**Background**

An orchard research station maps its apple trees from a narrow tractor. It needs a sensor platform for the tractor's rear linkage. The platform carries a laser scanner that sweeps both rows, a satellite receiver, two cameras facing the left row, an inertial sensor and a computer. The station's small workshop builds two a year. Cost matters moderately: sound bought equipment is welcome, special tooling is not.

**Goals**

- Sweep a vertical plane across the alley, at least 400 mm behind the standing structure, with sweeps at most 50 mm apart at 7 km/h.
- Set the scanner by hand to any height over at least 600 mm, with 1.8 m above ground inside that range. It must stay upright within 0.3° after each change.
- Carry 5 kg at the scanner's place.
- Leave room low at the rear for later sensors, added without drilling.
- Let one person roll it about the workshop and park it.

**Constraints**

- Linkage: ISO 730 category 1. Lower pins 22 mm, shoulders 683 mm apart; top pin 19 mm, 460 mm higher.
- Mass: at most 200 kg.
- Width: at most 1.0 m. Reach: at most 1.9 m behind the lower pins.
- It passes under nets at 3.0 m with the lower pins 500 mm above ground. For transport it comes down to 1.4 m.
- Stacker tines of 120 x 50 mm lift it. A 35 mm strap, pulling 1 kN, ties it down from above.
- Rough grass bounces it by 0.5 g either way, season after season. The engine shakes it at 13 to 37 Hz. A branch may drag at its top with 200 N.
- Supply: 12 V from the tractor, at most 150 W. One switch cuts every load.
- Electronics: protected to IP54 against rain, spray and dust.
- Scanner: 115 mm square, 127 mm long, M5 threads on a 76 mm square. Receiver: 5/8-11 thread, open sky.

The designer's answer:

**What the linkage does to the frame**

I start at the hitch, because it carries everything. With a base about a metre long, the centre of mass lies some 570 mm behind the lower pins. At the full 200 kg the top link pulls 200 × 9.81 × 0.57 / 0.46 = 2.4 kN at rest. A bounce of 0.5 g either way swings that by another 2.4 kN from low to high, so the stress range equals the stress at rest.

The top link pulls on a post at the front of the frame. The post is held at its foot by a cross member and at its head by a tie, 815 mm apart, with the pull 422 mm up. As a simple beam it sees 2430 × 0.422 × 0.393 / 0.815 = 494 N·m. A single 45 x 45 x 3 tube has a section modulus of 6,300 mm³ and would take 78 MPa. I allow welds a range of 41 MPa for endless life, so that fails. A 40 x 40 x 3 tube welded along its back raises the modulus to about 15,400 mm³ and brings the stress to 32 MPa. A larger single post would also do, but it would no longer match the other 45 mm tubes and profiles.

Nuts hold the lower pins in two 12 mm S355 plates on the sides of the base. Collars on the pins set the 683 mm between shoulders. The pins are turned from 42CrMo4 and tempered.

**A base that is also a pallet**

The base is 980 x 620 mm. Its side rails are 150 x 75 x 3 tubes with open ends, 144 x 69 mm inside, so they are the fork pockets. A plain 60 mm square rail would need separate pockets. To keep the bores empty, the deck screws go into three ties between the rails.

Four bought 125 mm swivel casters, the rear two braked, stand under the corners. On an uneven floor the carrier can rock on two of them: 100 kg each against a rating of 150. One rail then twists the cross pieces with 981 N × 0.405 m = 397 N·m. If one tie took it all, it would see 397,000 / (2 × 42² × 3) = 38 MPa of shear, which S235 bears easily.

**Where the scanner looks from**

Bolted straight to a mast on its 20 mm adapter, the scanner would sweep only 117 mm behind it. So it hangs from a 435 mm boom, which puts the plane 502 mm behind the mast's face. It hangs at the rear of everything else, so nothing of the carrier shadows the sweep.

For height I compare a telescopic tube with index holes and a slotted profile with a clamped gusset. The holes give steps; the brief wants any height. The gusset slides on the rear mast's 45 mm profile and travels 751 mm. Its lugs, 10 mm wide and 73 mm apart, run in a 10.2 mm slot, so the boom can lean by 0.2 / 73 rad, or 0.16°. The price is that the offset from antenna to scanner must be measured again at each new height.

With 5 kg in the scan plane, about 3 kg of arm and a 1.5 g peak, the clamp sees about 49 N·m. If the upper M8 screw took it all about the gusset's lower end, it would pull 49 / 0.058 = 845 N. Against sliding, two screws at 5 kN each and a friction of 0.15 hold 1,500 N; the load is about 120 N. A locked slot nut under the gusset bears the boom if the clamp eases, and keeps the measured height when the boom comes off. Over the lowest 15 mm of travel that nut slips partly out of the profile's end, so I leave this stretch unused. The boom is stiff enough: 50 N at its tip bends it 0.13 mm.

The scanner's rotor is the only driven axis. It comes sealed, with its own motor and bearings. At 50 turns a second and 7 km/h, the sweeps lie 1.94 / 50 = 39 mm apart.

**Two masts that come off**

One mast could carry everything, but cameras and their leads would then crowd the sliding arm. The rear mast is left to the boom. The front one carries the receiver on top, in open sky, and both camera boxes on its left.

A branch pulling 200 N at the receiver's top puts 223 N·m into the front mast's foot. The rear mast is shorter, but with the boom's load it sees about 250 N·m. Both 45 x 45 x 3 posts stay under 55 MPa at the lowest bolt holes.

Above the roof each mast splits at a pair of 8 mm flanges with four M8 screws. Two 6 mm dowels, 104 mm apart with 0.05 mm of play, bring the heading back within 0.03°. The lower flange stands 31 mm over the roof, where no torch gets under it on that side. So it slips over its post and is welded all round from above, and from below on the three open sides. Its threads and dowel holes are made after welding.

A further slotted profile on the rear post, below the boom, takes later sensors. A bow of 16 mm bar on the roof takes the strap.

**Keeping the electronics dry and still**

At two a year I buy the enclosure: sheet steel, 800 x 530 x 300 mm, with its door and cut-outs. A folded hood and end walls surround it, open below. The hood's opening leaves 3 mm a side, too little for rubber mounts, so the cabinet is bolted fast and the engine's shake reaches it. The answer is a stiff mounting plate: 2.5 mm steel with four folded edges on six spacers. I estimate its first resonance at 45 Hz, to be tested against the engine's 37.

The gasket presses back with 20 kPa on a 6 mm rim about 2.2 m long, some 270 N. A ramped cam draws the door onto it.

The loads come to about 100 W. If all of it stays in the cabinet and only half the 1.6 m² of walls sheds heat at 5.5 W/m²K, the inside runs about 22 K above the air. That too needs a test.

The 12 V supply passes a 25 A fuse and the isolator on the door to a 150 W converter. The converter's output returns through the isolator's second pole, after a buffer that rides through engine starts. The red knob therefore cuts every load. Cables enter from below through glands. The boom's three leads hang in a drip loop behind the housing's rear wall, which holds the spare length for the highest setting.

**Making and assembling**

Two a year rules out tooling. Tubes, angles and profiles are sawn and drilled; plates and sheets are laser cut, some folded. The scanner's hanger and adapter are milled, because they locate instruments. The camera boxes are nylon powder prints on aluminium bases that lead the heat into the mast.

The frame is welded on a flat table, starting from the rails, then powder coated. Casters, decks and inlet follow. The cabinet slides in from the left on two bearers, and its wired plate goes in through the mouth. The masts are built on the bench and bolted down; the boom and then the hitch pins follow. A removable panel on the right gives access behind the cabinet.

**Check against the brief**

- Linkage sizes: met, 22 and 19 mm pins, 683 and 460 mm.
- Mass: met on paper. My budget is 160 kg, but a sum of the pieces comes nearer 177; to be weighed.
- Width: met, 807 mm over the pins. Reach: met, 1,637 mm.
- Under the nets: met, 2.54 m carried. Transport: met, 1.19 m with the masts off. The camera and inertial leads have no connector on the way, so they must first be freed in the cabinet.
- Scan plane: met, 502 mm. Sweep spacing: met at 50 Hz only, 39 mm.
- Scanner height: met, 1.48 to 2.21 m carried, stepless. Upright: not shown yet. The sliding joint takes 0.16° of the 0.3°; the mast's own bend and the slot's tolerance come on top and must be measured along the travel before release.
- Payload: met by calculation at the clamp; the small gusset at the hanger is to be tested.
- Later sensors: met by the low profile, 885 mm long.
- Rolling and parking: met, four casters, two braked.
- Tines: not met yet. The boom overhangs the rear, so they must enter from the front, where the lower pins' nuts hang below the pockets' ceiling and leave 144 − 24 = 120 mm, just the tine's own width. Before release the pins must be held in a way that leaves the tines play. Strap: met, about 80 MPa in the bow.
- Bounce: met by calculation at the front post, 32 of 41 MPa, and at the hitch plates, 33; the other welds are to be tested. Branch: met by calculation for the masts; the receiver on its stud is to be tested. The stud's relief groove is bored out to a 12.8 x 10 mm tube: if the foot sits loose, 200 N × 0.148 m gives 230 MPa there, about the yield of 303 steel. The stud must be screwed on from below and stay solid.
- Engine shake: to be tested, and not met yet with the boom at its highest. There, with 8 kg 0.8 m above the flange, the rear mast gives 1 mm sideways per 240 N and rings near 27 Hz, within the engine's range, so it must first be stiffened or damped.
- Supply: met in steady running, about 100 W of load on a 150 W converter, and one switch cuts it all. At full load, as when the buffer charges, the converter draws 13 A × 12 V = 156 W, so its input must be limited to 150.
- IP54: to be tested on the finished cabinet and camera boxes. For the scanner, receiver, inertial unit and inlet box the makers must confirm it.
- Scanner and receiver threads: met, M5 on a 76 mm square and 5/8-11.
- Cost: not costed. Bought equipment and plain cutting keep tooling out.

design.py (build123d, millimetres) builds the pieces and their assembly, and ends with product, the parts list, where each made piece names the folder of its shop programs. Its other words: bodies: what moves as one, the first standing still; joins: how the copies of a body hold; joints: a tree, each at 0 in the pose drawn; stops: copies that meet at the end of a range; loops: pins that close a linkage; rolls: how it runs on the floor; cables: drawn only; order: each copy with the way it comes from, and how far; show: about six seconds of the product at work; along: threaded on before the wire is fixed; carries: the load of its use; yearly: how many are made in a year; spec: the ratings, loads, sizes and flows of such a product; drives: what moves each axis; tools: tool points with their payload. Part 1 of 3:

FILE: design.py
"""Orchard sensor carrier for a tractor's rear linkage, parked on its casters. +y is toward the tractor; the door faces -x."""

import math

from build123d import *


RIGHT, LEFT, FRONT, REAR, UP, DOWN = (1, 0, 0), (-1, 0, 0), (0, 1, 0), (0, -1, 0), (0, 0, 1), (0, 0, -1)
SIDES = (-1, 1)
CLEAR = {3: 3.4, 4: 4.5, 5: 5.5, 6: 6.6, 8: 9, 20: 21}  # clearance holes, ISO 273
PITCH = {4: 0.7, 5: 0.8, 6: 1, 8: 1.25, 12: 1.5, 16: 1.5, 20: 2.5}  # M12 and M16 are the glands' fine threads
TAP_DRILL = {4: 3.3, 5: 4.2, 6: 5, 8: 6.8, 12: 10.5, 16: 14.5}
WIDE = {5: 6.5, 6: 7}  # holes that take up a weldment's error
DOWEL_DRILL, DOWEL_PLAY = {4: 3.8, 6: 5.8}, 0.05  # the drill before the reamer, and the play in the piece that lifts off
RIVET_NUT = {5: (7, 9, 13, 8), 6: (9, 11, 15, 9)}  # shank, countersunk head, length, thread length

# Casters
caster_h, wheel_d, wheel_w, trail, axle_d = 155, 125, 32, 40, 12
caster_plate, caster_plate_t, caster_holes = (105, 85), 3, (80, 60)
race_d, race_h, crown_d, crown_h, kingpin_d = 62, 7, 74, 17, 14
fork_gap, fork_t, fork_top, fork_eye_r = 44, 2.5, 136, 14
pedal_x, pedal_z, pedal_pin_d, pedal_l, pedal_w, pedal_t = 44, 131, 5, 66, 56, 3
shoe_d, shoe_angle, brake_angle = 8, 50, 10
caster_inset = 85
rear_swivel, front_swivel = 230, 225  # the way the wheels trail, from +x

# Base
base_l, base_w = 980, 620
tube_t, tube_r = 3, 4
rail_w, rail_h, post_w = 150, 75, 45
pad_size, pad_t = (120, 100), 8
vent_d = 6
deck_t, deck_in, deck_out, deck_gap = 5, 35, 290, 1
deck_screw_xs, tie_pitch = (70, 135), 330  # between the rails, so that the fork pockets stay clear
mid_y = base_l / 2
rail_x = (base_w - rail_w) / 2
rail_z = caster_h + pad_t
rail_top = rail_z + rail_h
cross_top = rail_top + post_w
tie_l = base_w - 2 * rail_w
post_y = mid_y - post_w / 2  # from the middle of the base

# Hitch, ISO 730 category 1
hitch_span, lower_pin_d, top_pin_d, linch_hole_d, hitch_rise = 683, 22, 19, 12, 460
hitch_y, hitch_z, hitch_t, hitch_r = 1060, 245, 12, 42
spare_hole_d, spare_hole_y = 20, -45
pin_collar_d, pin_thread, pin_thread_l, pin_l, linch_at = 34, 20, 44, 62, 45
thread_runout, pin_chamfer = 8, 2
clevis_t, clevis_r, clevis_h, top_hole_d = 10, 30, 80, 19.5
top_head_d, top_head_h, top_pin_l, top_pin_play = 28, 10, 88, 0.8
linch_d, linch_l, linch_ring_d, linch_wire = 11, 45, 42, 2.5
top_linch_at = post_w + 2 * clevis_t + top_pin_play + linch_hole_d / 2
collar_l = (hitch_span - base_w) / 2 - hitch_t

# Housing
housing_w, roof_z, skin_t, skin_r = 340, 1120, 2, 2
lip_h, return_w, return_drop = 25, 25, 8
opening_w, opening_top = 806, 908
frame_w = 40
wall_sink, post_notch = 0.5, (47, 1)  # the walls reach into the tubes' round corners, and the roof clears the posts
bow_d, bow_w, bow_h, bow_r = 16, 112, 70, 28
bow_slot = (18, 16.2)
bearer_size, bearer_t, bearer_l = (40, 20), 3, 320
panel_z, panel_screw_pitch, panel_stud_out = 247, 360, 16
grab_z, grab_pitch, grab_screws, grab_w, grab_h, grab_t = 850, 520, 120, 20, 44, 14  # the service panel's handles
grommet_hole, grommet_bore, grommet_z, rear_grommet_x, front_grommet_x = 25, 19, 1050, 48, -72
inlet_size, inlet_x, inlet_z, inlet_leads = (80, 80, 120), -103, 625, 36
inlet_studs, inlet_lug_w, lug_t = 140, 18, 3
frame_l = base_l - 2 * post_w
housing_l = frame_l + 2 * skin_t
frame_x = housing_w / 2 - skin_t - frame_w / 2
frame_y = (frame_l - frame_w) / 2
frame_z = roof_z - skin_t - frame_w / 2
span_l = frame_l - 2 * frame_w
corner_l = frame_z - frame_w / 2 - rail_top
corner_z = rail_top + corner_l / 2
wall_in, wall_out, wall_z = post_w / 2 - wall_sink, housing_w / 2 - skin_t - skin_r - 1, cross_top - wall_sink
bow_y = frame_l / 2 - frame_w - bow_d / 2  # from the middle of the base
bow_leg = bow_h + skin_t + frame_w
panel_top = roof_z - lip_h - 2

# Cabinet; u runs toward the rear, v up and w toward the door, from the middle of the face
cab_w, cab_h, cab_z, cab_r = 800, 530, 631, 4
cab_depth, cab_t = 300, 1.5
mouth_w, mouth_h, mouth_r, gutter_depth, rim_w = 680, 430, 15, 16, 6
door_w, door_h, door_r, door_edge_r, door_gap, door_proud = 746, 486, 20, 4, 3, 6.5
door_t, door_return = 2, 16
gasket_t, gasket_w, gasket_squeeze = 10, 12, 3
saddle_u, saddle_w, saddle_h, loom_d = 200, 28, 8, 10
door_swing = 130
stay_w, stay_t, stay_play, stay_on_door, stay_on_frame = 18, 4, 0.4, (18, 140), (30, 310)  # in from the sheet, and along from the hinge
stay_lug_v, stay_lug_w, stay_lug_t, stay_lug_over = -203, 30, 5, 10
stay_shoulder, stay_head, stay_thread_l = (8, 8), (13, 3.1), 9  # DIN 923 M6
wave_t = 0.5  # DIN 137 M8
hinge_v, hinge_lug, hinge_play, hinge_pin_d, hinge_pin_l = 200, (5, 20), 0.25, 4, 50
handle_u, handle_v, handle_w, handle_h, handle_t, spindle_v = -318, -19, 34, 175, 8, 55
handle_cut, handle_screws, spindle_d, spindle_square = (25, 130), 154, 12, 8
lever_w, lever_l, lever_t = 24, 150, 10
cam_l, cam_w, cam_t, cam_ramp = 45, 30, 6, (12, 4)
switch_u, switch_v, switch_w, switch_base_t, switch_face_t = 73, -10, 66, 10, 4
switch_cut, switch_screws, switch_depth, switch_shaft_d = 46, 54, 60, 8
knob_d, knob_h, grip_w, grip_h = 46, 12, 14, 18
mount_pitch, mount_counts, mount_hole, mount_washer = (310, 180), (3, 2), 9, (6.4, 19, 2)
spacer_flats, spacer_l, spacer_stud, spacer_thread_l = 10, 20, 16, 12
gland_x, gland_pitch, gland_count, gland_thread, breather_at, breather_thread, breather_l = -20, 55, 9, 16, 3, 12, 13
gland_plate, gland_plate_t, gland_cut, gland_screws = (100, 540), 4, (50, 490), (76, 125)
gland_screw_counts, blind_standoff = (2, 5), (7.2, 8, 6)  # diameter, length, thread length
seal_t, thin_seal_t, thin_seal_fitted = 6, 1, 0.8
seal_fitted = blind_standoff[1] - gland_plate_t
earth_u, earth_v, earth_x = 290, -120, -120
cab_back_x = frame_x - frame_w / 2
cab_face_x = cab_back_x - cab_depth
gutter_x = cab_face_x + gutter_depth + cab_t
floor_z = cab_z - cab_h / 2
door_x = cab_face_x - door_proud + door_t
rim_drop = gasket_t - gasket_squeeze - door_proud + door_t
hinge_u, hinge_w = door_w / 2 - door_edge_r, door_proud - door_edge_r
hinge_x, hinge_y = cab_face_x - hinge_w, mid_y - hinge_u
stay_z = cab_z + stay_lug_v
hinge_point = Vector(hinge_x, hinge_y, stay_z)
stay_pivot = Vector(door_x + stay_on_door[0], hinge_y + stay_on_door[1], stay_z)
stay_pin = Vector(gutter_x + stay_on_frame[0], hinge_y + stay_on_frame[1], stay_z)
stay_shut, stay_open = ((stay_pin - hinge_point - (stay_pivot - hinge_point).rotate(Axis.Z, angle)).length for angle in (0, door_swing))
gland_z = floor_z + cab_t + seal_fitted
gland_ys = [(k - gland_count // 2) * gland_pitch for k in range(gland_count)]

plate_w, plate_h, plate_t, plate_fold, plate_r, plate_notch = 660, 400, 2.5, 18, 2.5, 7.5
din_w, din_h, din_hat, din_t, din_l, din_v = 35, 7.5, 27, 1, 620, 125  # EN 60715
din_screw_pitch, din_screw_count = 75, 9  # close, so that the heavy devices can't rock the thin rail
duct_w, duct_t, duct_l, duct_v, duct_slot, duct_pitch, duct_screw_pitch = 60, 2, 600, 5, 14, 20, 270
terminal_u, terminal_size = 260, (60, 60, 50)
fuse_u, fuse_size = 220, (20, 80, 65)
clamp_size = (10, 45, 35)
converter_u, converter_size = 160, (80, 125, 110)
buffer_u, buffer_size = 70, (80, 125, 120)
network_u, network_size, network_ports = -120, (60, 130, 100), (24, 24)
computer_u, computer_v, computer_size, computer_screws = -150, -115, (220, 140, 65), (236, 100)
board_u, board_v, board_size, board_t, board_holes, board_standoff = 110, -110, (160, 90), 1.6, (75, 80), 12
terminal_row = 37  # the board's terminals, from its middle line
board_terminals = {"supply": (50, 1), "computer": (-30, 1), "network": (-50, 1), "scanner": (50, -1), "receiver": (-22, -1), "serial": (-52, -1)}
jack_size = (12, 14, 14)
clamp_us = [u + side * (size[0] + clamp_size[0]) / 2 for u, size, sides in (
    (network_u, network_size, SIDES), (buffer_u, buffer_size, SIDES), (converter_u, converter_size, [1]), (terminal_u, terminal_size, [1])) for side in sides]
plate_x = cab_back_x - cab_t - mount_washer[2] - spacer_l - plate_t

# Masts: slotted profile 45 x 45, slot 10
profile_w, profile_r, slot_w = 45, 3, 10.2
slot_lip, slot_room, slot_room_h, slot_floor, slot_depth, core_d, void_w, void_at = 4.5, 20, 5, 14, 12.5, 6.8, 8.5, 16.25
lower_post_l, mast_top = 872, 2100
flange_size, flange_t, flange_shift, flange_holes, flange_vent, shim_t = (100, 130), 8, 7.5, (74, 104), 20, 3
flange_dowel = (6, 18)
post_in_flange, post_play = 4, 1  # the lower post ends halfway through its flange
lower_profile_z, lower_profile_l, lower_bolt_zs = 248, 885, (360, 690, 1020)
profile_z, side_profile_l = 1185, 800
front_bolt_zs, side_bolt_zs = (1205, 2080), (1400, 1770)
rear_bolt_zs = range(front_bolt_zs[0], front_bolt_zs[1] + 1, 175)  # they keep the profile from twisting under the boom
sleeve_d, sleeve_t, sleeve_hole, core_tap_l = 15, 3, 15.5, 24
sleeve_l = post_w - tube_t
slot_nut_l = 20
clip_w, clip_h, clip_l, clip_t, rear_clip_z, front_clip_zs, boom_clip_y = 22, 8, 10, 2, 1260, (1250, 1600, 1950), -230
flange_z = cross_top + lower_post_l - post_in_flange
mast_z = flange_z + 2 * flange_t + shim_t
upper_post_l = mast_top - mast_z
profile_l = mast_top - profile_z

# Boom
boom_z, boom_l, boom_up = 1810, 435, 240
gusset_l, small_gusset_l, gusset_w, gusset_t, web_t, cover_t = 86, 45, 43, 6, 3, 2
gusset_holes, small_gusset_holes = (28, 65), (22,)
key_l, key_w, key_h, key_from = 10, 10, 4, 3  # the gusset's centring lugs
lock_washer, stop_screw_l = (8.7, 13.5, 2.5), 12
tab_l, tab_w, tab_t, barb, barb_l = 12, 12, 1.2, 0.5, 3
hanger_y, hanger_w, hanger_l = -385, 45, 132
tongue_w, tongue_h, hanger_tap_l, hanger_drill_l = 10, 3, 14, 18
adapter_size, adapter_t, adapter_r, adapter_drop, notch_r, notch_v = (110, 135), 20, 8, 2.5, 10, -15
groove_h, groove_play, adapter_screw_vs, counterbore_d, counterbore_h = 3, 0.5, (25, -45), 11, 10
side_hole_v, side_tap_l, side_drill_l = 3, 10, 14
imu_size, imu_screws, imu_dowels = (40, 36, 24), 54, 28
sensor_dowel, dowel_seat, dowel_drill_l = (4, 10), 6, 8
imu_y = (groove_h - hanger_w) / 2  # from the hanger's front face
boom_under = boom_z - profile_w / 2
gusset_pitch = gusset_holes[1] - gusset_holes[0]
boom_down = boom_under - gusset_l - slot_nut_l - mast_z
adapter_y = hanger_y - hanger_w

# Scanner; heights along its axis, from the back of its base
scanner_z, scanner_w, scanner_r = 1720, 115, 35
base_h, band_h, body_h, shoulder_h, neck_h, window_h, scanner_h = 8, 33, 55, 66, 72, 123, 127
neck_d, window_d, cap_d = 94, 88, 84
scanner_screws, scanner_dowels = (76, 76), 64
socket_u, socket_w, socket_d, socket_l = 18, 20, 12, 12
plug_d, plug_l, plug_nut_l, plug_gap = 15, 56, 15, 3
case_t, pillar_d, pillar_h, lens_d, lens_top = 3, 9, 16, 15, 46
shaft_d, shaft_bore, bearing_d, bearing_w, bearing_zs, hub_d = 20, 17, 32, 7, (38, 55), 38
stator_d, stator_z, stator_h, stator_teeth, bell_d, bell_top = 58, 44, 12, 12, 66, 67
disc_d, disc_z, mirror_d, scan_z = 50, 27, 44, 97
scanner_y = adapter_y - adapter_t

# Receiver and cameras
head_plate, head_plate_t, head_plate_x = (95, 90), 8, -22.5
receiver_y, stud_collar_d, stud_collar_h = 970, 30, 27
stud_thread, stud_pitch, stud_thread_l = 15.875, 25.4 / 11, 14  # 5/8-11 UNC, the survey antenna thread
stud_relief_d, stud_relief_w, stud_bore_d, stud_bore_l = 12.8, 4, 10, 19
receiver_w, receiver_r, foot_d, foot_w, foot_h, receiver_body_h, receiver_h, receiver_socket_x = 114, 38, 42, 76, 35, 105, 148, -46
bumper_w, bumper_t = 34, 4
box_w, box_h, box_depth, box_r, lid_t, box_zs = 60, 100, 80, 5, 8, (1280, 1930)
box_t, box_base_t, box_back_t, box_screws, box_gland_at, box_breather_at, lid_screws, boss_d, pilot_d = 3, 6, 4, 64, 24, 58, (50, 90), 9, 2.4
glass_d, glass_t, lid_bore = 40, 2, 34
camera_w, camera_l, camera_z, camera_screws, camera_tap_l, camera_lens_d, camera_lens_l = 29, 30, 33, 18, 4.5, 20, 16
bracket_size, bracket_t, bracket_l, bracket_screws, bracket_screw_at, bracket_play = (30, 60), 5, 46, 37, 10.5, 1
rj45, rj45_latch, angled_plug, boot_d, boot_l = (11.7, 8, 14), (6, 0.8), (15, 18, 18), 9, 26
bracket_x = camera_w / 2 + bracket_t
box_floor = box_base_t + box_back_t
lid_seal_t, lid_stop_d, lid_stop_h = 2, 5, 1.3
lid_z = box_depth + lid_stop_h


def at(point, z_dir=UP, x_dir=None):
    """A place whose z axis points along z_dir."""
    return Location(Plane(origin=point, x_dir=x_dir, z_dir=z_dir))


def grid(pitch, counts=(2, 2)):
    return [(pitch[0] * (i - (counts[0] - 1) / 2), pitch[1] * (j - (counts[1] - 1) / 2)) for i in range(counts[0]) for j in range(counts[1])]


def polar(radius, angle):
    return radius * math.cos(math.radians(angle)), radius * math.sin(math.radians(angle))


ON_BASE = (Align.CENTER, Align.CENTER, Align.MIN)
HANGING = (Align.CENTER, Align.CENTER, Align.MAX)


# ---------------------------------------------------------------- sections

def tube_section(plane, width, height):
    with BuildSketch(plane) as section:
        RectangleRounded(width, height, tube_r)
        RectangleRounded(width - 2 * tube_t, height - 2 * tube_t, tube_r - tube_t, mode=Mode.SUBTRACT)
    return section.sketch


def rivet_nut_hole(thread):
    return RIVET_NUT[thread][0] / 2, RIVET_NUT[thread][1] / 2, tube_t, 90


def angle_section(width, height, thickness):
    with BuildSketch() as section:
        Rectangle(width, thickness, align=Align.MIN)
        Rectangle(thickness, height, align=Align.MIN)
    return section.sketch


def profile_section():
    face = profile_w / 2
    flank = [(face, slot_w / 2), (face - slot_lip, slot_w / 2), (face - slot_lip, slot_room / 2), (face - slot_lip - slot_room_h, slot_room / 2), (face - slot_depth, slot_floor / 2)]
    with BuildSketch() as section:
        RectangleRounded(profile_w, profile_w, profile_r)
        with PolarLocations(0, 4):
            Polygon(*flank, *[(x, -y) for x, y in reversed(flank)], align=None, mode=Mode.SUBTRACT)
        with GridLocations(2 * void_at, 2 * void_at, 2, 2):
            RectangleRounded(void_w, void_w, profile_r / 2, mode=Mode.SUBTRACT)
        Circle(core_d / 2, mode=Mode.SUBTRACT)
    return section.sketch


def lug_outline(root, root_h, radius):
    """A lug that tapers from its root, at x = root, to a round nose about the origin."""
    reach = math.hypot(root, root_h / 2)
    x, y = polar(radius, math.degrees(math.atan2(root_h / 2, root) - math.acos(radius / reach)))
    with BuildSketch() as outline:
        with BuildLine():
            Polyline((x, y), (root, root_h / 2), (root, -root_h / 2), (x, -y))
            ThreePointArc((x, -y), (radius, 0), (x, y))
        make_face()
    return outline.sketch


# ---------------------------------------------------------------- base and hitch

def make_fork_rail():  # nothing stands in its bore, which takes a fork's tine
    with BuildPart() as rail:
        extrude(tube_section(Plane.XZ, rail_w, rail_h), amount=base_l / 2, both=True)
    return rail.part


def make_caster_pad():
    with BuildPart() as pad:
        with BuildSketch():
            RectangleRounded(*pad_size, 8)
        extrude(amount=pad_t)
        with GridLocations(*caster_holes, 2, 2):
            Hole(8 / 2)
    return pad.part


def make_cross_member():
    with BuildPart() as member:
        extrude(tube_section(Plane.YZ, post_w, post_w), amount=base_w / 2, both=True)
        Hole(vent_d / 2)  # it drains the post above
    return member.part


def make_deck_tie():
    with BuildPart() as tie:
        extrude(tube_section(Plane.YZ, post_w, post_w), amount=tie_l / 2, both=True)
        with Locations(*[(side * x, 0, post_w / 2) for x in deck_screw_xs for side in SIDES]):
            CounterSinkHole(*rivet_nut_hole(5))
    return tie.part


def deck_screws():
    return [(-x, y) for _, y in grid((0, tie_pitch), (1, 3)) for x in deck_screw_xs]


def make_deck():
    legs_x = housing_w / 2 + 2 * deck_gap
    with BuildPart() as deck:
        with BuildSketch() as outline:
            with Locations((-deck_out, 0)):
                Rectangle(deck_out - legs_x, frame_l - 12 * deck_gap, align=(Align.MIN, Align.CENTER))
                Rectangle(deck_out - deck_in, opening_w - 12 * deck_gap, align=(Align.MIN, Align.CENTER))
            fillet(outline.vertices(), 3)
            with Locations(*deck_screws()):
                Circle(WIDE[5] / 2, mode=Mode.SUBTRACT)
        extrude(amount=deck_t)
    return deck.part


def make_hitch_plate():
    with BuildPart() as plate:
        extrude(lug_outline(base_l - post_w - hitch_y, 2 * (cross_top - hitch_z) + 2 * tube_r, hitch_r), amount=hitch_t)
        Hole(CLEAR[pin_thread] / 2)
        with Locations((spare_hole_y, 0)):
            Hole(spare_hole_d / 2)  # for the stabiliser chain
    return plate.part


def make_clevis_plate():
    with BuildPart() as plate:
        extrude(lug_outline(base_l - post_w + 2 * tube_r - hitch_y, clevis_h, clevis_r), amount=clevis_t)
        Hole(top_hole_d / 2)
    return plate.part


def lower_pin_outline():
    """Radius and height from the threaded end to the tip; the collar bears on the hitch plate at 0."""
    thread, pin, collar, tip = pin_thread / 2, lower_pin_d / 2 - 0.05, pin_collar_d / 2, collar_l + pin_l
    return [(thread - pin_chamfer, -pin_thread_l), (thread, pin_chamfer - pin_thread_l), (thread, 0), (collar - 1, 0), (collar, 1),
            (collar, collar_l - 1), (collar - 1, collar_l), (pin, collar_l), (pin, tip - pin_chamfer), (pin - pin_chamfer, tip)]


def make_lower_pin():
    outline = lower_pin_outline()
    with BuildPart() as pin:
        with BuildSketch(Plane.XZ):
            Polygon((0, outline[0][1]), *outline, (0, outline[-1][1]), align=None)
        revolve(axis=Axis.Z)
        with Locations(Plane.YZ.shift_origin((0, 0, collar_l + linch_at))):
            Hole(linch_hole_d / 2)
    return pin.part


def top_pin_outline():
    pin, head = top_pin_d / 2 - 0.05, top_head_d / 2
    return [(head, -top_head_h), (head, -1), (head - 1, 0), (pin, 0), (pin, top_pin_l - pin_chamfer), (pin - pin_chamfer, top_pin_l)]


def make_top_pin():
    with BuildPart() as pin:
        with BuildSketch(Plane.XZ):
            Polygon((0, -top_head_h), *top_pin_outline(), (0, top_pin_l), align=None)
        revolve(axis=Axis.Z)
        with Locations(Plane.YZ.shift_origin((0, 0, top_linch_at))):
            Hole(linch_hole_d / 2)
    return pin.part


on_linch_ring = at((0, linch_d / 2 + 1 + linch_wire / 2, -3), FRONT)


def make_linch_pin():  # DIN 11023
    with BuildPart() as pin:
        with Locations((0, 0, lower_pin_d / 2)):
            Cylinder(linch_d / 2, linch_l - linch_d, align=HANGING)
        chamfer(pin.edges().group_by(Axis.Z)[0], 2)
        with Locations((0, linch_wire, lower_pin_d / 2)):
            Box(linch_d + 3, linch_d + 2 * linch_wire + 1, linch_ring_d / 2 - lower_pin_d / 2, align=ON_BASE)
        with Locations(on_linch_ring):
            Torus(linch_ring_d / 2, linch_wire / 2 + 0.05, mode=Mode.SUBTRACT)
    return pin.part


def make_linch_ring():  # it snaps down round the end of the hitch pin
    with BuildPart() as ring:
        with Locations(on_linch_ring):
            Torus(linch_ring_d / 2, linch_wire / 2)
    return ring.part


def make_tube_plug():
    with BuildPart() as plug:
        with BuildSketch():
            RectangleRounded(post_w, post_w, tube_r)
        extrude(amount=3)
        with BuildSketch():
            RectangleRounded(post_w - 2 * tube_t, post_w - 2 * tube_t, tube_r - tube_t)
            Rectangle(post_w - 2 * tube_t - 4, post_w - 2 * tube_t - 4, mode=Mode.SUBTRACT)
        extrude(amount=-12)
    return plug.part


# ---------------------------------------------------------------- casters; the wheel trails along +x

def make_caster_plate():
    with BuildPart() as plate:
        with BuildSketch(Plane.XY.offset(caster_h)):
            RectangleRounded(*caster_plate, 8)
            with GridLocations(*caster_holes, 2, 2):
                Circle(CLEAR[8] / 2, mode=Mode.SUBTRACT)
        extrude(amount=-caster_plate_t)
        with Locations((0, 0, caster_h - caster_plate_t)):
            Cylinder(race_d / 2, race_h, align=HANGING)
            Cylinder(kingpin_d / 2, race_h + crown_h, align=HANGING)
        with Locations((0, 0, caster_h - caster_plate_t - race_h - crown_h)):
            Cylinder(kingpin_d - 2, 3, align=HANGING)
    return plate.part


def make_caster_fork(braked=False):
    crown_top, axle_z = caster_h - caster_plate_t - race_h - 0.05, wheel_d / 2
    nose = pedal_x + 10 if braked else trail - 6
    with BuildPart() as fork:
        with Locations((0, 0, crown_top)):
            Cylinder(crown_d / 2, crown_h - 0.1, align=HANGING)
        fillet(fork.edges().group_by(Axis.Z)[-1], 4)
        Hole(kingpin_d / 2 + 0.05, caster_h)
        with BuildSketch(*[Plane.XZ.offset(side * (fork_gap + fork_t) / 2) for side in SIDES]):
            Polygon((-27, fork_top), (trail - 0.8 * fork_eye_r, axle_z - 0.55 * fork_eye_r), (trail + fork_eye_r - 0.5, axle_z + 2), (nose, fork_top), align=None)
            with Locations((trail, axle_z)):
                Circle(fork_eye_r)
        extrude(amount=fork_t / 2, both=True)
        with BuildSketch(*[Plane.XZ.offset(side * (fork_gap / 2 + fork_t + 3)) for side in SIDES]):
            with Locations((trail, axle_z)):
                RegularPolygon(17 / 2, 6, major_radius=False)
        extrude(amount=3, both=True)
        with Locations(at((trail, 0, axle_z), FRONT)):
            Cylinder(axle_d / 2, fork_gap)
        if braked:
            with Locations(at((pedal_x, 0, pedal_z), FRONT)):
                Cylinder(pedal_pin_d / 2, fork_gap)
            with Locations((nose - 2, 0, pedal_z + pedal_t)):
                Box(4, fork_gap, fork_top - pedal_z - pedal_t, align=ON_BASE)  # the released pedal lies against this bridge
    return fork.part


def make_caster_wheel():
    with BuildPart() as wheel:
        Cylinder(wheel_d / 2, wheel_w)
        fillet(wheel.edges().filter_by(GeomType.CIRCLE), 7)
        with Locations(*[(0, 0, side * wheel_w / 2) for side in SIDES]):
            Cylinder(wheel_d / 2 - 18, wheel_w / 2, mode=Mode.SUBTRACT)
        Cylinder(axle_d + 3, fork_gap - 0.4)
        Hole(axle_d / 2 + 0.05)
    return wheel.part


def make_brake_pedal():
    dx, dz = polar((wheel_d + shoe_d) / 2, shoe_angle)
    pressed = Vector(trail + dx - pedal_x, wheel_d / 2 + dz - pedal_z)
    shoe = pressed.rotate(Axis.Z, brake_angle)
    with BuildPart() as pedal:
        with BuildSketch(Plane.XZ):
            Circle(pedal_t + 1)
            Rectangle(pedal_l / 2 + shoe_d, pedal_t, align=Align.MIN)
            with Locations((shoe.X, shoe.Y)):
                Circle(shoe_d / 2)
                Rectangle(pedal_t, -shoe.Y, align=(Align.CENTER, Align.MIN))
            Circle(pedal_pin_d / 2 + 0.05, mode=Mode.SUBTRACT)
        extrude(amount=fork_gap / 2 - 0.2, both=True)
        with BuildSketch():
            with Locations((0.75 * pedal_l, 0)):
                RectangleRounded(pedal_l / 2, pedal_w, 8)
        extrude(amount=pedal_t)
    return pedal.part


# ---------------------------------------------------------------- housing

def make_lower_post(bolt_zs=()):
    with BuildPart() as post:
        extrude(tube_section(Plane.XY, post_w, post_w), amount=lower_post_l)
        for z in bolt_zs:
            with Locations(at((0, post_w / 2, z - cross_top), FRONT)):
                CounterSinkHole(*rivet_nut_hole(6))
    return post.part


def make_corner_post():
    with BuildPart() as post:
        extrude(tube_section(Plane.XY, frame_w, frame_w), amount=corner_l / 2, both=True)
        with Locations(Plane.YZ.offset(frame_w / 2)), GridLocations(0, panel_screw_pitch, 1, 3):
            CounterSinkHole(*rivet_nut_hole(5))
    return post.part


def make_top_rail():
    with BuildPart() as rail:
        extrude(tube_section(Plane.XZ, frame_w, frame_w), amount=frame_l / 2, both=True)
        with Locations((0, 0, -frame_w / 2)):
            Hole(vent_d / 2, tube_t)
    return rail.part


def make_top_tie():
    with BuildPart() as tie:
        extrude(tube_section(Plane.YZ, frame_w, frame_w), amount=frame_x - frame_w / 2, both=True)
        with Locations((0, 0, -frame_w / 2)):
            Hole(vent_d / 2, tube_t)
    return tie.part


def make_backing_post():  # welded along the front post, it doubles that post's depth against the top link's pull
    with BuildPart() as post:
        extrude(tube_section(Plane.XY, frame_w, frame_w), amount=corner_l / 2, both=True)
    return post.part


def make_cabinet_rail():
    with BuildPart() as rail:
        extrude(tube_section(Plane.XZ, frame_w, frame_w), amount=span_l / 2, both=True)
        with Locations(at((-frame_w / 2, 0, 0), LEFT, REAR)), GridLocations(mount_pitch[0], 0, mount_counts[0], 1):
            CounterSinkHole(*rivet_nut_hole(6))
    return rail.part


def make_cabinet_bearer():  # the cabinet slides in on two of these, and they carry its weight
    with BuildPart() as bearer:
        extrude(angle_section(*bearer_size, bearer_t), amount=bearer_l / 2, both=True)
    return bearer.part


def make_end_wall(side=-1, grommet_x=None, inlet=False):
    """It stands on the cross member, on one side of the post."""
    with BuildPart() as wall:
        with BuildSketch():
            with Locations((side * (wall_in + wall_out) / 2, 0)):
                Rectangle(wall_out - wall_in, roof_z - wall_z, align=(Align.CENTER, Align.MIN))
            if grommet_x:
                with Locations((grommet_x, grommet_z - wall_z)):
                    Circle(grommet_hole / 2, mode=Mode.SUBTRACT)
            if inlet:
                with Locations((inlet_x, inlet_z - wall_z)), GridLocations(0, inlet_studs, 1, 2):
                    Circle(5 / 2, mode=Mode.SUBTRACT)
        extrude(amount=skin_t)
    return wall.part


def roof_cuts():
    with BuildSketch() as cuts:
        with Locations((0, bow_y)), GridLocations(bow_w - bow_d, 0, 2, 1):
            SlotOverall(*bow_slot)
        with GridLocations(0, frame_l, 1, 2):
            Rectangle(post_notch[0], 2 * post_notch[1])
    return cuts.sketch


def make_hood():
    """Left wall, roof and drip lip in one sheet; two returns wrap the end walls. The origin is the middle of the roof's top."""
    half, outer_r = housing_w / 2, skin_r + skin_t
    with BuildPart() as hood:
        with BuildSketch(Plane.XZ):
            with BuildLine():
                FilletPolyline((-half, rail_top - roof_z), (-half, 0), (half, 0), (half, -lip_h), radius=outer_r)
                FilletPolyline((skin_t - half, rail_top - roof_z), (skin_t - half, -skin_t), (half - skin_t, -skin_t), (half - skin_t, -lip_h), radius=skin_r)
                Line((-half, rail_top - roof_z), (skin_t - half, rail_top - roof_z))
                Line((half, -lip_h), (half - skin_t, -lip_h))
            make_face()
        extrude(amount=frame_l / 2, both=True)
        with BuildSketch(Plane.XY.offset(-return_drop)):
            RectangleRounded(housing_w, housing_l + 2 * skin_t, outer_r)
            RectangleRounded(housing_w - 2 * skin_t, housing_l, skin_r, mode=Mode.SUBTRACT)
            with Locations((-half, 0)):
                Rectangle(2 * return_w, base_l, mode=Mode.INTERSECT)
        extrude(amount=cross_top + skin_t - roof_z + return_drop)
        with Locations((-half, 0, opening_top - roof_z)):
            Box(4 * skin_t, opening_w, roof_z, align=HANGING, mode=Mode.SUBTRACT)
        extrude(roof_cuts(), amount=-skin_t, mode=Mode.SUBTRACT)
    return hood.part


def make_roof_bow():
    """Its legs pass through the roof and lie against the front top tie. The origin is the middle of its top."""
    half, top = (bow_w - bow_d) / 2, -bow_d / 2
    with BuildPart() as bow:
        with BuildLine(Plane.XZ):
            FilletPolyline((-half, -bow_leg), (-half, top), (half, top), (half, -bow_leg), radius=bow_r)
        with BuildSketch(Plane.XY.offset(-bow_leg)), Locations((-half, 0)):
            Circle(bow_d / 2)
        sweep()
    return bow.part


def make_service_panel():
    with BuildPart() as panel:
        with BuildSketch():
            with Locations((0, (panel_top + panel_z) / 2 - corner_z)):
                RectangleRounded(frame_l - 2 * skin_t, panel_top - panel_z, 3)
            with GridLocations(2 * frame_y, panel_screw_pitch, 2, 3):
                Circle(WIDE[5] / 2, mode=Mode.SUBTRACT)
            with Locations((0, grab_z - corner_z)), GridLocations(grab_pitch, 0, 2, 1), GridLocations(grab_screws, 0, 2, 1):
                Circle(CLEAR[5] / 2, mode=Mode.SUBTRACT)
        extrude(amount=skin_t)
    return panel.part


def make_panel_handle():
    with BuildPart() as handle:
        with BuildSketch(Plane.XZ):
            RectangleRounded(grab_screws + grab_t, 2 * grab_h, grab_w)
            RectangleRounded(grab_screws - grab_t, 2 * (grab_h - grab_t), grab_w - grab_t, mode=Mode.SUBTRACT)
        extrude(amount=grab_w / 2, both=True)
        split(bisect_by=Plane.XY)
        with GridLocations(grab_screws, 0, 2, 1):
            Hole(5 / 2, 12)
    return handle.part


def make_grommet():
    bore, hole, wall = grommet_bore / 2, grommet_hole / 2, skin_t / 2
    with BuildPart() as grommet:
        with BuildSketch(Plane.XZ):
            Polygon((bore, -wall - 3), (hole - 1, -wall - 3), (hole + 1, -wall), (hole, -wall), (hole, wall), (hole + 3, wall), (hole + 2, wall + 2.5), (bore, wall + 2.5), align=None)
        revolve(axis=Axis.Z)
    return grommet.part


def make_inlet_box():
    width, depth, height = inlet_size
    with BuildPart() as box:
        with BuildSketch(Plane.XZ):
            RectangleRounded(width, height, 6)
        extrude(amount=-depth)
        with Locations(at((0, depth, height / 5), FRONT)):
            Cylinder(19, 8, align=ON_BASE)  # three-pole inlet, DIN 9680
            Hole(15, 20)
        with Locations(at((0, depth, -height / 4), FRONT)):
            Cylinder(13, 6, align=ON_BASE)  # RJ45 for the driver's tablet
            Box(*jack_size[:2], 2 * jack_size[2], mode=Mode.SUBTRACT)
        with Locations((0, depth / 2, -height / 2)), GridLocations(inlet_leads, 0, 2, 1):
            Cylinder(10, 18, align=HANGING)
        with BuildSketch(Plane.XZ):
            RectangleRounded(inlet_lug_w, inlet_studs + inlet_lug_w, 4)
            with GridLocations(0, inlet_studs, 1, 2):
                Circle(CLEAR[5] / 2, mode=Mode.SUBTRACT)
        extrude(amount=-lug_t)
    return box.part


def make_inertial_unit():
    with BuildPart() as unit:
        with BuildSketch():
            RectangleRounded(imu_screws + 12, imu_size[1], 4)
            with GridLocations(imu_screws, 0, 2, 1):
                Circle(CLEAR[5] / 2, mode=Mode.SUBTRACT)
        extrude(amount=lug_t)
        with BuildSketch():
            RectangleRounded(*imu_size[:2], 3)
        extrude(amount=imu_size[2])
        with GridLocations(imu_dowels, 0, 2, 1):
            Hole((sensor_dowel[0] + DOWEL_PLAY) / 2, dowel_seat)
    return unit.part


# ---------------------------------------------------------------- cabinet, a stock enclosure that comes with its cut-outs

def door_outline(plane, out=0):
    with BuildSketch(plane) as outline:
        RectangleRounded(door_w + 2 * out, door_h + 2 * out, door_r + out)
    return outline.sketch


def mouth_outline(plane, out=0):
    with BuildSketch(plane) as outline:
        RectangleRounded(mouth_w + 2 * out, mouth_h + 2 * out, mouth_r + out)
    return outline.sketch


def on_hinges(w):
    return [at((hinge_u, side * hinge_v, w), (0, side, 0), RIGHT) for side in SIDES]


def make_cabinet_body():
    """The door lies in a gutter that drains round the raised rim of the mouth. The origin is the middle of the face."""
    back, pin_u = gutter_depth + cab_t, hinge_u - stay_on_frame[1]
    with BuildPart() as body:
        Box(cab_w, cab_h, cab_depth, align=HANGING)
        fillet(body.edges(), cab_r)
        with BuildPart(mode=Mode.SUBTRACT) as room:
            with Locations((0, 0, -cab_t)):
                Box(cab_w - 2 * cab_t, cab_h - 2 * cab_t, cab_depth - 2 * cab_t, align=HANGING)
            fillet(room.edges(), cab_r - cab_t)
        extrude(door_outline(Plane.XY, door_gap + cab_t), amount=-back)
        extrude(door_outline(Plane.XY, door_gap), amount=-gutter_depth, mode=Mode.SUBTRACT)
        extrude(mouth_outline(Plane.XY.offset(-rim_drop), cab_t), amount=rim_drop - back)
        extrude(mouth_outline(Plane.XY.offset(-rim_drop), rim_w), amount=-rim_w)  # a rolled edge
        extrude(mouth_outline(Plane.XY), amount=-back, mode=Mode.SUBTRACT)
        with Locations((hinge_u, 0, hinge_w)), GridLocations(0, 2 * hinge_v, 1, 2):
            Box(*hinge_lug, hinge_w + gutter_depth, align=HANGING)
        with Locations(*on_hinges(hinge_w)):
            Cylinder(door_edge_r, hinge_lug[1])
            Hole(hinge_pin_d / 2, hinge_lug[1] / 2)
        with Locations((pin_u, stay_lug_v, -back)):
            Box(stay_lug_w, stay_lug_t, stay_on_frame[0] + stay_lug_over, align=(Align.CENTER, Align.MAX, Align.MAX))
            Box(stay_lug_w, door_h / 2 + stay_lug_v, stay_lug_t, align=(Align.CENTER, Align.MAX, Align.MAX))
        with Locations(at((pin_u, stay_lug_v, -back - stay_on_frame[0]), FRONT)):
            Hole(6 / 2, stay_lug_t)
        with Locations((0, 0, -cab_depth)), GridLocations(*mount_pitch, *mount_counts):
            Hole(mount_hole / 2, cab_t)
        with BuildSketch(Plane(origin=(0, -cab_h / 2, cab_face_x - gland_x), x_dir=UP, z_dir=FRONT)):
            SlotOverall(*reversed(gland_cut), rotation=90)
            with GridLocations(*gland_screws, *gland_screw_counts):
                Circle(CLEAR[4] / 2)
        extrude(amount=cab_t, mode=Mode.SUBTRACT)
    return body.part


def make_door():
    """A pan whose return covers the gasket; the hinges lie in its rounded edge. The origin is the middle of its inside."""
    axis_w, pivot_u, knuckle_l = door_t - door_edge_r, hinge_u - stay_on_door[1], door_h - 2 * (door_r + hinge_v)
    with BuildPart() as door:
        extrude(door_outline(Plane.XY.offset(door_t)), amount=-door_return)
        fillet(door.edges().group_by(Axis.Z)[-1], door_edge_r)
        with BuildPart(mode=Mode.SUBTRACT) as pan:
            extrude(door_outline(Plane.XY, -door_t), amount=-door_return)
            fillet(pan.edges().group_by(Axis.Z)[-1], door_edge_r - door_t)
        with Locations(*on_hinges(axis_w)):
            Cylinder(door_edge_r - 0.5, knuckle_l)
            Box(2 * door_edge_r + 1, 2 * door_return, hinge_lug[1] + 2 * hinge_play, mode=Mode.SUBTRACT)
            with Locations((0, 0, -knuckle_l / 2)):
                Cylinder(hinge_pin_d / 2 + 0.1, knuckle_l + door_r, align=ON_BASE, mode=Mode.SUBTRACT)
        with Locations((pivot_u, stay_lug_v)):
            Box(stay_lug_w, stay_lug_t, stay_on_door[0] + stay_lug_over, align=(Align.CENTER, Align.MAX, Align.MAX))
        with Locations(at((pivot_u, stay_lug_v, -stay_on_door[0]), FRONT)):
            Hole(6 / 2, stay_lug_t)
        with BuildSketch():
            with Locations((handle_u, handle_v)):
                RectangleRounded(*handle_cut, 2)
                with GridLocations(0, handle_screws, 1, 2):
                    Circle(CLEAR[4] / 2)
            with Locations((switch_u, switch_v)):
                RectangleRounded(switch_cut, switch_cut, 2)
                with GridLocations(switch_screws, switch_screws, 2, 2):
                    Circle(CLEAR[4] / 2)
        extrude(amount=door_t, mode=Mode.SUBTRACT)
    return door.part


def make_loom_saddle():
    with BuildPart() as saddle:
        Box(saddle_w, saddle_w, 2, align=ON_BASE)
        with Locations(at((0, 0, saddle_h), RIGHT)):
            Cylinder(saddle_h - 1, 5)
            Hole(loom_d / 2 + 0.2)
    return saddle.part


def make_door_stay():  # sprung friction washers hold it anywhere, and the end of its slot stops the door
    slot = stay_shoulder[0] + stay_play
    with BuildPart() as stay:
        with BuildSketch():
            SlotCenterPoint((stay_open / 2, 0), (0, 0), stay_w)
            Circle(slot / 2, mode=Mode.SUBTRACT)
            SlotCenterPoint(((stay_shut - slot + stay_open) / 2, 0), (stay_open - stay_play / 2, 0), slot, mode=Mode.SUBTRACT)
        extrude(amount=stay_t / 2, both=True)
    return stay.part


def make_stay_screw():
    with BuildPart() as screw:
        Cylinder(6 / 2, stay_thread_l, align=HANGING)
        Cylinder(stay_shoulder[0] / 2, stay_shoulder[1], align=ON_BASE)
        with Locations((0, 0, stay_shoulder[1] + stay_head[1])):
            Cylinder(stay_head[0] / 2, stay_head[1], align=HANGING)
            Box(stay_head[0], 1.6, stay_head[1] / 2, align=HANGING, mode=Mode.SUBTRACT)
    return screw.part


def make_door_gasket():  # foamed into the door, and drawn at its free thickness
    with BuildPart() as gasket:
        extrude(mouth_outline(Plane.XY, (rim_w + gasket_w) / 2), amount=-gasket_t)
        extrude(mouth_outline(Plane.XY, (rim_w - gasket_w) / 2), amount=-gasket_t, mode=Mode.SUBTRACT)
    return gasket.part


fitting_w = door_t + thin_seal_fitted  # handle and isolator sit on their seals
handle_depth = fitting_w + gutter_x - door_x  # from the handle's seat to the face that the cam bears on


def make_flat_seal(size, corner_r, cut, screws):
    with BuildPart() as seal:
        with BuildSketch():
            RectangleRounded(*size, corner_r)
            RectangleRounded(*cut, 2, mode=Mode.SUBTRACT)
            with Locations(*screws):
                Circle(CLEAR[4] / 2, mode=Mode.SUBTRACT)
        extrude(amount=-thin_seal_t)
    return seal.part


def make_handle_dish():
    with BuildPart() as dish:
        with BuildSketch():
            RectangleRounded(handle_w, handle_h, 6)
        extrude(amount=handle_t)
        chamfer(dish.edges().group_by(Axis.Z)[-1], 2)
        with BuildSketch():
            RectangleRounded(handle_cut[0] - 0.6, handle_cut[1] - 0.6, 2)
        extrude(amount=0.1 - handle_depth)
        with Locations((0, spindle_v)):
            Hole(spindle_d / 2 + 0.05)
        with GridLocations(0, handle_screws, 1, 2):
            Hole(4 / 2, handle_t - 1)
    return dish.part


def make_handle_lever():
    with BuildPart() as lever:
        with BuildSketch(Plane.XY.offset(handle_t + 0.1)):
            with Locations((0, lever_w * 0.8 - lever_l / 2)):
                RectangleRounded(lever_w, lever_l, 6)
        extrude(amount=lever_t)
        fillet(lever.edges().group_by(Axis.Z)[-1], 3)
        with Locations((0, 0, -handle_depth)):
            Cylinder(spindle_d / 2, handle_depth + handle_t + 1, align=ON_BASE)
            Box(spindle_square, spindle_square, cam_t, align=HANGING)
        with Locations((0, 0, -handle_depth - cam_t)):
            Hole(5 / 2, 12)
    return lever.part


def make_latch_cam():
    with BuildPart() as cam:
        for z, inset in ((-cam_t, 0), (-cam_ramp[1], 0), (0, cam_ramp[0])):  # the ramp draws the door onto its gasket
            with BuildSketch(Plane.XY.offset(z)), Locations((cam_w / 4 - cam_l / 2, 0)):
                SlotOverall(cam_l + cam_w / 2 - 2 * inset, cam_w - 2 * inset)
        loft(ruled=True)
        Cylinder(spindle_d / 2 + 2, cam_t, align=HANGING)
        Box(spindle_square + 0.1, spindle_square + 0.1, cam_t, align=HANGING, mode=Mode.SUBTRACT)
    return cam.part


def make_isolator_body():
    with BuildPart() as body:
        with BuildSketch():
            RectangleRounded(switch_w, switch_w, 4)
        extrude(amount=switch_base_t)
        with BuildSketch():
            RectangleRounded(switch_cut - 1, switch_cut - 1, 3)
        extrude(amount=-switch_depth)
        with Locations((0, 0, switch_base_t)):
            Hole(switch_shaft_d / 2 + 0.05, 30)
        with GridLocations(switch_screws, switch_screws, 2, 2):
            Hole(4 / 2, switch_base_t - 2)
    return body.part


def make_isolator_face():
    with BuildPart() as face:
        with BuildSketch():
            RectangleRounded(switch_w - 2, switch_w - 2, 4)
            Circle(switch_shaft_d / 2 + 0.05, mode=Mode.SUBTRACT)
        extrude(amount=switch_face_t)
    return face.part


def make_isolator_knob():
    with BuildPart() as knob:
        Cylinder(knob_d / 2, knob_h, align=ON_BASE)
        with BuildSketch():
            RectangleRounded(grip_w, knob_d + 6, 5)
        extrude(amount=knob_h + grip_h)
        fillet(knob.edges().group_by(Axis.Z)[-1], 3)
        Cylinder(switch_shaft_d / 2, 30, align=HANGING)
    return knob.part


def make_plate_spacer():  # its stud holds the cabinet to a rail, and its far end carries the mounting plate
    with BuildPart() as spacer:
        with BuildSketch():
            RegularPolygon(spacer_flats / 2, 6, major_radius=False)
        extrude(amount=spacer_l)
        Cylinder(6 / 2, spacer_stud, align=HANGING)
        with Locations((0, 0, spacer_l)):
            Hole(6 / 2, spacer_thread_l)
    return spacer.part


def make_gland_plate():
    with BuildPart() as plate:
        with BuildSketch():
            RectangleRounded(*gland_plate, 6)
        extrude(amount=gland_plate_t)
        with GridLocations(*gland_screws, *gland_screw_counts):
            Hole(blind_standoff[0] / 2)
        for k, y in enumerate(gland_ys):
            with Locations((0, y)):
                Hole((breather_thread if k == breather_at else gland_thread) / 2)
    return plate.part


def make_gland_seal():  # drawn at its free thickness
    with BuildPart() as seal:
        with BuildSketch():
            RectangleRounded(*gland_plate, 6)
            SlotOverall(*reversed(gland_cut), rotation=90, mode=Mode.SUBTRACT)
            with GridLocations(*gland_screws, *gland_screw_counts):
                Circle(blind_standoff[0] / 2 + 0.4, mode=Mode.SUBTRACT)
        extrude(amount=seal_t)
    return seal.part


def make_breather():
    with BuildPart() as breather:
        with BuildSketch():
            RegularPolygon(17 / 2, 6, major_radius=False)
        extrude(amount=7)
        Cylinder(breather_thread / 2, breather_l, align=HANGING)
        with Locations((0, 0, -breather_l)):
            Hole(3, breather_l + 4)
    return breather.part


def make_earth_stud():
    with BuildPart() as stud:
        Cylinder(7, 1, align=ON_BASE)
        Cylinder(6 / 2, 14, align=ON_BASE)
    return stud.part


def make_ring_lug():
    with BuildPart() as lug:
        with BuildSketch():
            Circle(6)
            Rectangle(20, 7, align=(Align.MIN, Align.CENTER))
            Circle(3.2, mode=Mode.SUBTRACT)
        extrude(amount=1)
        with Locations(at((15, 0, 3), RIGHT)):
            Cylinder(2.8, 10)
    return lug.part


# ---------------------------------------------------------------- electrics, all

def plate_screws():
    """The M4 holes of the mounting plate, by what they hold."""
    return {"rail": [(u, din_v) for u, _ in grid((din_screw_pitch, 0), (din_screw_count, 1))],
            "duct": [(u, duct_v) for u, _ in grid((duct_screw_pitch, 0), (3, 1))],
            "computer": [(computer_u + u, computer_v + v) for u, v in grid(computer_screws)]}


def channel_section(plane, width):
    with BuildSketch(plane) as section:
        with Locations((0, -plate_fold)):
            RectangleRounded(width, 2 * plate_fold, plate_r + plate_t)
            RectangleRounded(width - 2 * plate_t, 2 * (plate_fold - plate_t), plate_r, mode=Mode.SUBTRACT)
            Rectangle(width, plate_fold, align=(Align.CENTER, Align.MAX), mode=Mode.SUBTRACT)
    return section.sketch


def make_mounting_plate():
    """A tray with four folded edges. Loaded, on its six spacers, it first rings at about 45 Hz, above the engine's shake."""
    with BuildPart() as plate:
        extrude(channel_section(Plane.YZ, plate_h), amount=plate_w / 2 - plate_notch, both=True)
        extrude(channel_section(Plane.XZ, plate_w), amount=plate_h / 2 - plate_notch, both=True)
        with GridLocations(*mount_pitch, *mount_counts):
            Hole(WIDE[6] / 2)
        with Locations(*[spot for spots in plate_screws().values() for spot in spots]):
            Hole(CLINCH_4[0] / 2)
        with Locations((board_u, board_v)), GridLocations(*board_holes, 3, 2):
            Hole(STANDOFF_3 / 2)
    return plate.part


def make_din_rail():
    with BuildPart() as rail:
        with BuildSketch(Plane.YZ):
            Rectangle(din_hat, din_h, align=(Align.CENTER, Align.MIN))
            with Locations((0, din_h)):
                Rectangle(din_w, din_t, align=(Align.CENTER, Align.MAX))
            with Locations((0, din_t)):
                Rectangle(din_hat - 2 * din_t, din_h, align=(Align.CENTER, Align.MIN), mode=Mode.SUBTRACT)
        extrude(amount=din_l / 2, both=True)
        with GridLocations(din_screw_pitch, 0, din_screw_count, 1):
            Hole(CLEAR[4] / 2)
    return rail.part


def make_rail_device(size, vents=0, jacks=False):
    """A case whose foot hooks under the lips of the 35 mm rail."""
    width, height, depth = size
    with BuildPart() as device:
        with Locations((0, 0, depth)):
            Box(width, height, depth - din_h + 3, align=HANGING)
        chamfer(device.edges().group_by(Axis.Z)[-1].filter_by(Axis.X), 4)
        with Locations((0, 0, din_h)):
            Box(width, din_w, din_t, align=HANGING, mode=Mode.SUBTRACT)
            Box(width, din_w - 3, din_h, align=HANGING, mode=Mode.SUBTRACT)
        with Locations((0, 0, depth)):
            if vents:
                with GridLocations(0, height / (vents + 3), 1, vents):
                    Box(width - 12, 3, 4, mode=Mode.SUBTRACT)
            if jacks:
                with GridLocations(*network_ports, 2, 4):
                    Box(*jack_size, align=HANGING, mode=Mode.SUBTRACT)
    return device.part

def make_wire_duct():
    with BuildPart() as duct:
        Box(duct_l, duct_w, duct_w, align=ON_BASE)
        with Locations((0, 0, duct_t)):
            Box(duct_l, duct_w - 2 * duct_t, duct_w, align=ON_BASE, mode=Mode.SUBTRACT)
        with Locations((0, 0, 6)), GridLocations(duct_pitch, 0, duct_l // duct_pitch - 1, 1):
            Box(duct_slot, duct_w, duct_w, align=ON_BASE, mode=Mode.SUBTRACT)
        with GridLocations(duct_screw_pitch, 0, 3, 1):
            Hole(CLEAR[4] / 2)
        with Locations((0, 0, duct_w + barb_l - tab_l)), GridLocations(0, duct_w, 1, 2):
            Box(duct_l, duct_t, barb_l + 1, align=HANGING, mode=Mode.SUBTRACT)  # the lid's barbs catch here
    return duct.part


def make_duct_lid():
    half = duct_w / 2
    with BuildPart() as lid:
        Box(duct_l, duct_w + 2 * tab_t, duct_t, align=ON_BASE)
        with BuildSketch(Plane.YZ):
            Polygon((half, 0), (half, barb_l - tab_l), (half - barb, barb_l - tab_l), (half + 0.3, -tab_l), (half + tab_t, -tab_l), (half + tab_t, 0), align=None)
            mirror(about=Plane.YZ)
        extrude(amount=duct_l / 2, both=True)
    return lid.part


def make_computer():
    width, height, depth = computer_size
    with BuildPart() as computer:
        with BuildSketch():
            RectangleRounded(computer_screws[0] + 14, height, 4)
            with GridLocations(*computer_screws, 2, 2):
                Circle(CLEAR[4] / 2, mode=Mode.SUBTRACT)
        extrude(amount=2)
        Box(width, height, depth, align=ON_BASE)
        with Locations((-20, 0, depth)), GridLocations(10, 0, 16, 1):
            Box(6, height, 14, align=HANGING, mode=Mode.SUBTRACT)  # cooling fins
        with Locations((width / 2 - 20, 0, depth)), GridLocations(0, 40, 1, 3):
            Box(*jack_size, align=HANGING, mode=Mode.SUBTRACT)  # network, removable drive, inertial unit
    return computer.part


def make_fuse_board():
    with BuildPart() as board:
        with BuildSketch():
            Rectangle(*board_size)
            with GridLocations(*board_holes, 3, 2):
                Circle(3.2 / 2, mode=Mode.SUBTRACT)
        extrude(amount=board_t)
    return board.part


# ---------------------------------------------------------------- masts and boom

def flange_dowels():
    return [(0, flange_shift + side * flange_holes[1] / 2) for side in SIDES]


def make_flange(thickness, bolt_hole, dowel_hole, slip_on=False):
    with BuildPart() as flange:
        with BuildSketch():
            with Locations((0, flange_shift)):
                RectangleRounded(*flange_size, 10)
            if slip_on:
                with Locations((0, post_play / 2)):  # it lies against the post on the roof's side
                    RectangleRounded(post_w + post_play, post_w + post_play, tube_r, mode=Mode.SUBTRACT)
            else:
                Circle(flange_vent / 2, mode=Mode.SUBTRACT)
        extrude(amount=thickness)
        with Locations((0, flange_shift)), GridLocations(*flange_holes, 2, 2):
            Hole(bolt_hole / 2)
        with Locations(*flange_dowels()):
            Hole(dowel_hole / 2)
    return flange.part


def make_lower_flange():
    """It slips over its post: a 3 mm fillet all round from above, and from below on the three sides that the roof leaves open."""
    return make_flange(flange_t, 8, flange_dowel[0], slip_on=True)


def make_mast_flange():
    return make_flange(flange_t, CLEAR[8], flange_dowel[0] + DOWEL_PLAY)


def make_mast_shim():
    return make_flange(shim_t, CLEAR[8], CLEAR[6])


def make_upper_post(bolt_zs, side_zs=()):
    with BuildPart() as post:
        extrude(tube_section(Plane.XY, post_w, post_w), amount=upper_post_l)
        with Locations(*[at((0, -post_w / 2, z - mast_z), REAR) for z in bolt_zs]):
            Hole(CLEAR[8] / 2, post_w)
            Hole(sleeve_hole / 2, tube_t)
        for z in side_zs:
            with Locations(at((0, 0, z - mast_z), LEFT)):
                Hole(CLEAR[6] / 2, post_w)
    return post.part


def make_post_sleeve():  # it carries the bolt's head to the post's far wall
    with BuildPart() as sleeve:
        Cylinder(sleeve_d / 2, sleeve_l, align=HANGING)
        Hole(sleeve_d / 2 - sleeve_t)
    return sleeve.part


def make_profile(length, holes=(), tapped=False):
    with BuildPart() as profile:
        extrude(profile_section(), amount=length)
        for z in holes:
            with Locations(at((0, 0, z), RIGHT)):
                Hole(CLEAR[6] / 2, profile_w)
        if tapped:
            with Locations((0, 0, length)):
                Hole(8 / 2, core_tap_l)
    return profile.part


def make_slot_nut(thread, pitch=0):
    """The origin is on the profile's face; the nut lies along x, under the slot's lips. With a pitch it has two holes."""
    with BuildPart() as nut:
        with Locations((0, 0, -1)):
            Box(slot_nut_l + pitch, slot_w - 0.3, slot_lip, align=HANGING)
        with Locations((0, 0, -slot_lip)):
            Box(slot_nut_l + pitch, slot_room - 1, slot_room_h, align=HANGING)
        with GridLocations(pitch, 0, 2 if pitch else 1, 1):
            Hole(thread / 2)
    return nut.part


def make_cable_clip():
    with BuildPart() as clip:
        with BuildSketch(Plane.YZ):
            with Locations((0, clip_t + clip_h / 2)):
                RectangleRounded(clip_w + 2 * clip_t, clip_h + 2 * clip_t, 2)
                RectangleRounded(clip_w, clip_h, 1, mode=Mode.SUBTRACT)
            Rectangle(slot_w, slot_lip, align=(Align.CENTER, Align.MAX))
            with Locations((0, -slot_lip)):
                Rectangle(slot_floor, clip_t, align=(Align.CENTER, Align.MAX))
        extrude(amount=clip_l / 2, both=True)
    return clip.part


def hypotenuse(leg):
    middle = (leg + gusset_t) / 2
    return Plane(origin=(middle, 0, middle), x_dir=(1, 0, -1), z_dir=(1, 0, 1))


def make_gusset(leg, holes, keyed=False):
    """Its legs lie along x and z; their centring lugs run in the slots."""
    with BuildPart() as gusset:
        with BuildSketch(Plane.XZ):
            Polygon((0, 0), (leg, 0), (leg, gusset_t), (gusset_t, leg), (0, leg), align=None)
        extrude(amount=gusset_w / 2, both=True)
        with BuildSketch(Plane.XZ):
            Polygon((gusset_t, gusset_t), (leg, gusset_t), (gusset_t, leg), align=None)
        extrude(amount=gusset_w / 2 - web_t, both=True, mode=Mode.SUBTRACT)
        with Locations(hypotenuse(leg).offset(barb_l - tab_l)):
            Box(tab_w + 1, gusset_w - 2 * web_t + 2, barb_l + 1, align=HANGING, mode=Mode.SUBTRACT)  # the cover's barbs catch here
        with Locations(*[place for h in holes for place in (at((h, 0, 0)), at((0, 0, h), RIGHT))]):
            Hole(CLEAR[8] / 2, gusset_t)
        if keyed:
            with Locations(*[place for h in (key_from + key_l / 2, leg - key_l / 2) for place in (at((h, 0, 0), UP, RIGHT), at((0, 0, h), RIGHT, UP))]):
                Box(key_l, key_w, key_h, align=HANGING)
    return gusset.part


def make_gusset_cover(leg):
    web = gusset_w / 2 - web_t
    with BuildPart() as cover:
        Box((leg - gusset_t) * math.sqrt(2), gusset_w, cover_t, align=ON_BASE)
        with BuildSketch(Plane.YZ):
            Polygon((web - tab_t, 0), (web - tab_t, -tab_l), (web - 0.3, -tab_l), (web + barb, barb_l - tab_l), (web, barb_l - tab_l), (web, 0), align=None)
            mirror(about=Plane.YZ)
        extrude(amount=tab_w / 2, both=True)
    return cover.part


def make_hanger():
    """It hangs from z = 0; its tongue lies in the boom's slot."""
    with BuildPart() as hanger:
        Box(hanger_w, hanger_w, hanger_l, align=HANGING)
        Box(tongue_w, hanger_w, tongue_h, align=ON_BASE)
        with Locations(at((0, hanger_w / 2, -small_gusset_holes[0]), FRONT)):
            Hole(8 / 2, hanger_tap_l)
            Hole(TAP_DRILL[8] / 2, hanger_drill_l)
        with Locations(*[at((0, -hanger_w / 2, scanner_z + v - boom_under), REAR) for v in adapter_screw_vs]):
            Hole(6 / 2, hanger_tap_l)
            Hole(TAP_DRILL[6] / 2, hanger_drill_l)
        with Locations(at((hanger_w / 2, hanger_w / 2 + imu_y, scanner_z - boom_under), RIGHT, UP)):  # the inertial unit's seat
            with GridLocations(imu_screws, 0, 2, 1):
                Hole(5 / 2, hanger_tap_l)
                Hole(TAP_DRILL[5] / 2, hanger_drill_l)
            with GridLocations(imu_dowels, 0, 2, 1):
                Hole(sensor_dowel[0] / 2, dowel_seat)
                Hole(DOWEL_DRILL[sensor_dowel[0]] / 2, dowel_drill_l)
    return hanger.part


def adapter_outline():
    with BuildSketch() as outline:
        with Locations((0, -adapter_drop)):
            RectangleRounded(*adapter_size, adapter_r)
        with Locations((0, notch_v)), GridLocations(adapter_size[0] + notch_r, 0, 2, 1):
            Circle(notch_r, mode=Mode.SUBTRACT)
    return outline.sketch


def make_adapter():
    """The hanger lies in its groove at z = 0, the scanner on its top."""
    with BuildPart() as adapter:
        extrude(adapter_outline(), amount=adapter_t)
        extrude(adapter_outline(), amount=-groove_h)
        Box(hanger_w + groove_play, 2 * adapter_size[1], groove_h, align=HANGING, mode=Mode.SUBTRACT)
        with GridLocations(*scanner_screws, 2, 2):
            Hole(CLEAR[5] / 2)
        with Locations((0, 0, adapter_t)), GridLocations(scanner_dowels, 0, 2, 1):
            Hole(sensor_dowel[0] / 2, dowel_seat)
            Hole(DOWEL_DRILL[sensor_dowel[0]] / 2, dowel_drill_l)
        with Locations(*[at((side * adapter_size[0] / 2, side_hole_v, adapter_t / 2), (side, 0, 0)) for side in SIDES]):  # spare threads
            Hole(6 / 2, side_tap_l)
            Hole(TAP_DRILL[6] / 2, side_drill_l)
        with Locations(*[(0, v, adapter_t) for v in adapter_screw_vs]):
            CounterBoreHole(CLEAR[6] / 2, counterbore_d / 2, counterbore_h)
    return adapter.part


# ---------------------------------------------------------------- scanner, bought sealed

def scanner_section(z, inset=0):
    with BuildSketch(Plane.XY.offset(z)) as section:
        RectangleRounded(scanner_w - 2 * inset, scanner_w - 2 * inset, scanner_r - inset)
    return section.sketch


def make_scanner_base():
    with BuildPart() as base:
        extrude(scanner_section(0), amount=base_h)
        with GridLocations(*scanner_screws, 2, 2):
            Cylinder(pillar_d / 2, pillar_h, align=ON_BASE)
            Hole(5 / 2, 11)
        with GridLocations(scanner_dowels, 0, 2, 1):
            Hole((sensor_dowel[0] + DOWEL_PLAY) / 2, dowel_seat)
    return base.part


sockets = [at((side * socket_u, -scanner_w / 2, socket_w), REAR) for side in SIDES]  # M12 x 1, IEC 61076-2-101: power and Ethernet


def make_scanner_band():
    with BuildPart() as band:
        extrude(scanner_section(base_h), amount=band_h - base_h)
        extrude(scanner_section(base_h, case_t), amount=band_h - base_h, mode=Mode.SUBTRACT)
        with Locations(*sockets):
            Cylinder(socket_d / 2, socket_l, align=ON_BASE)
            Cylinder(plug_d / 2, 2 * (plug_gap - 1))
    return band.part
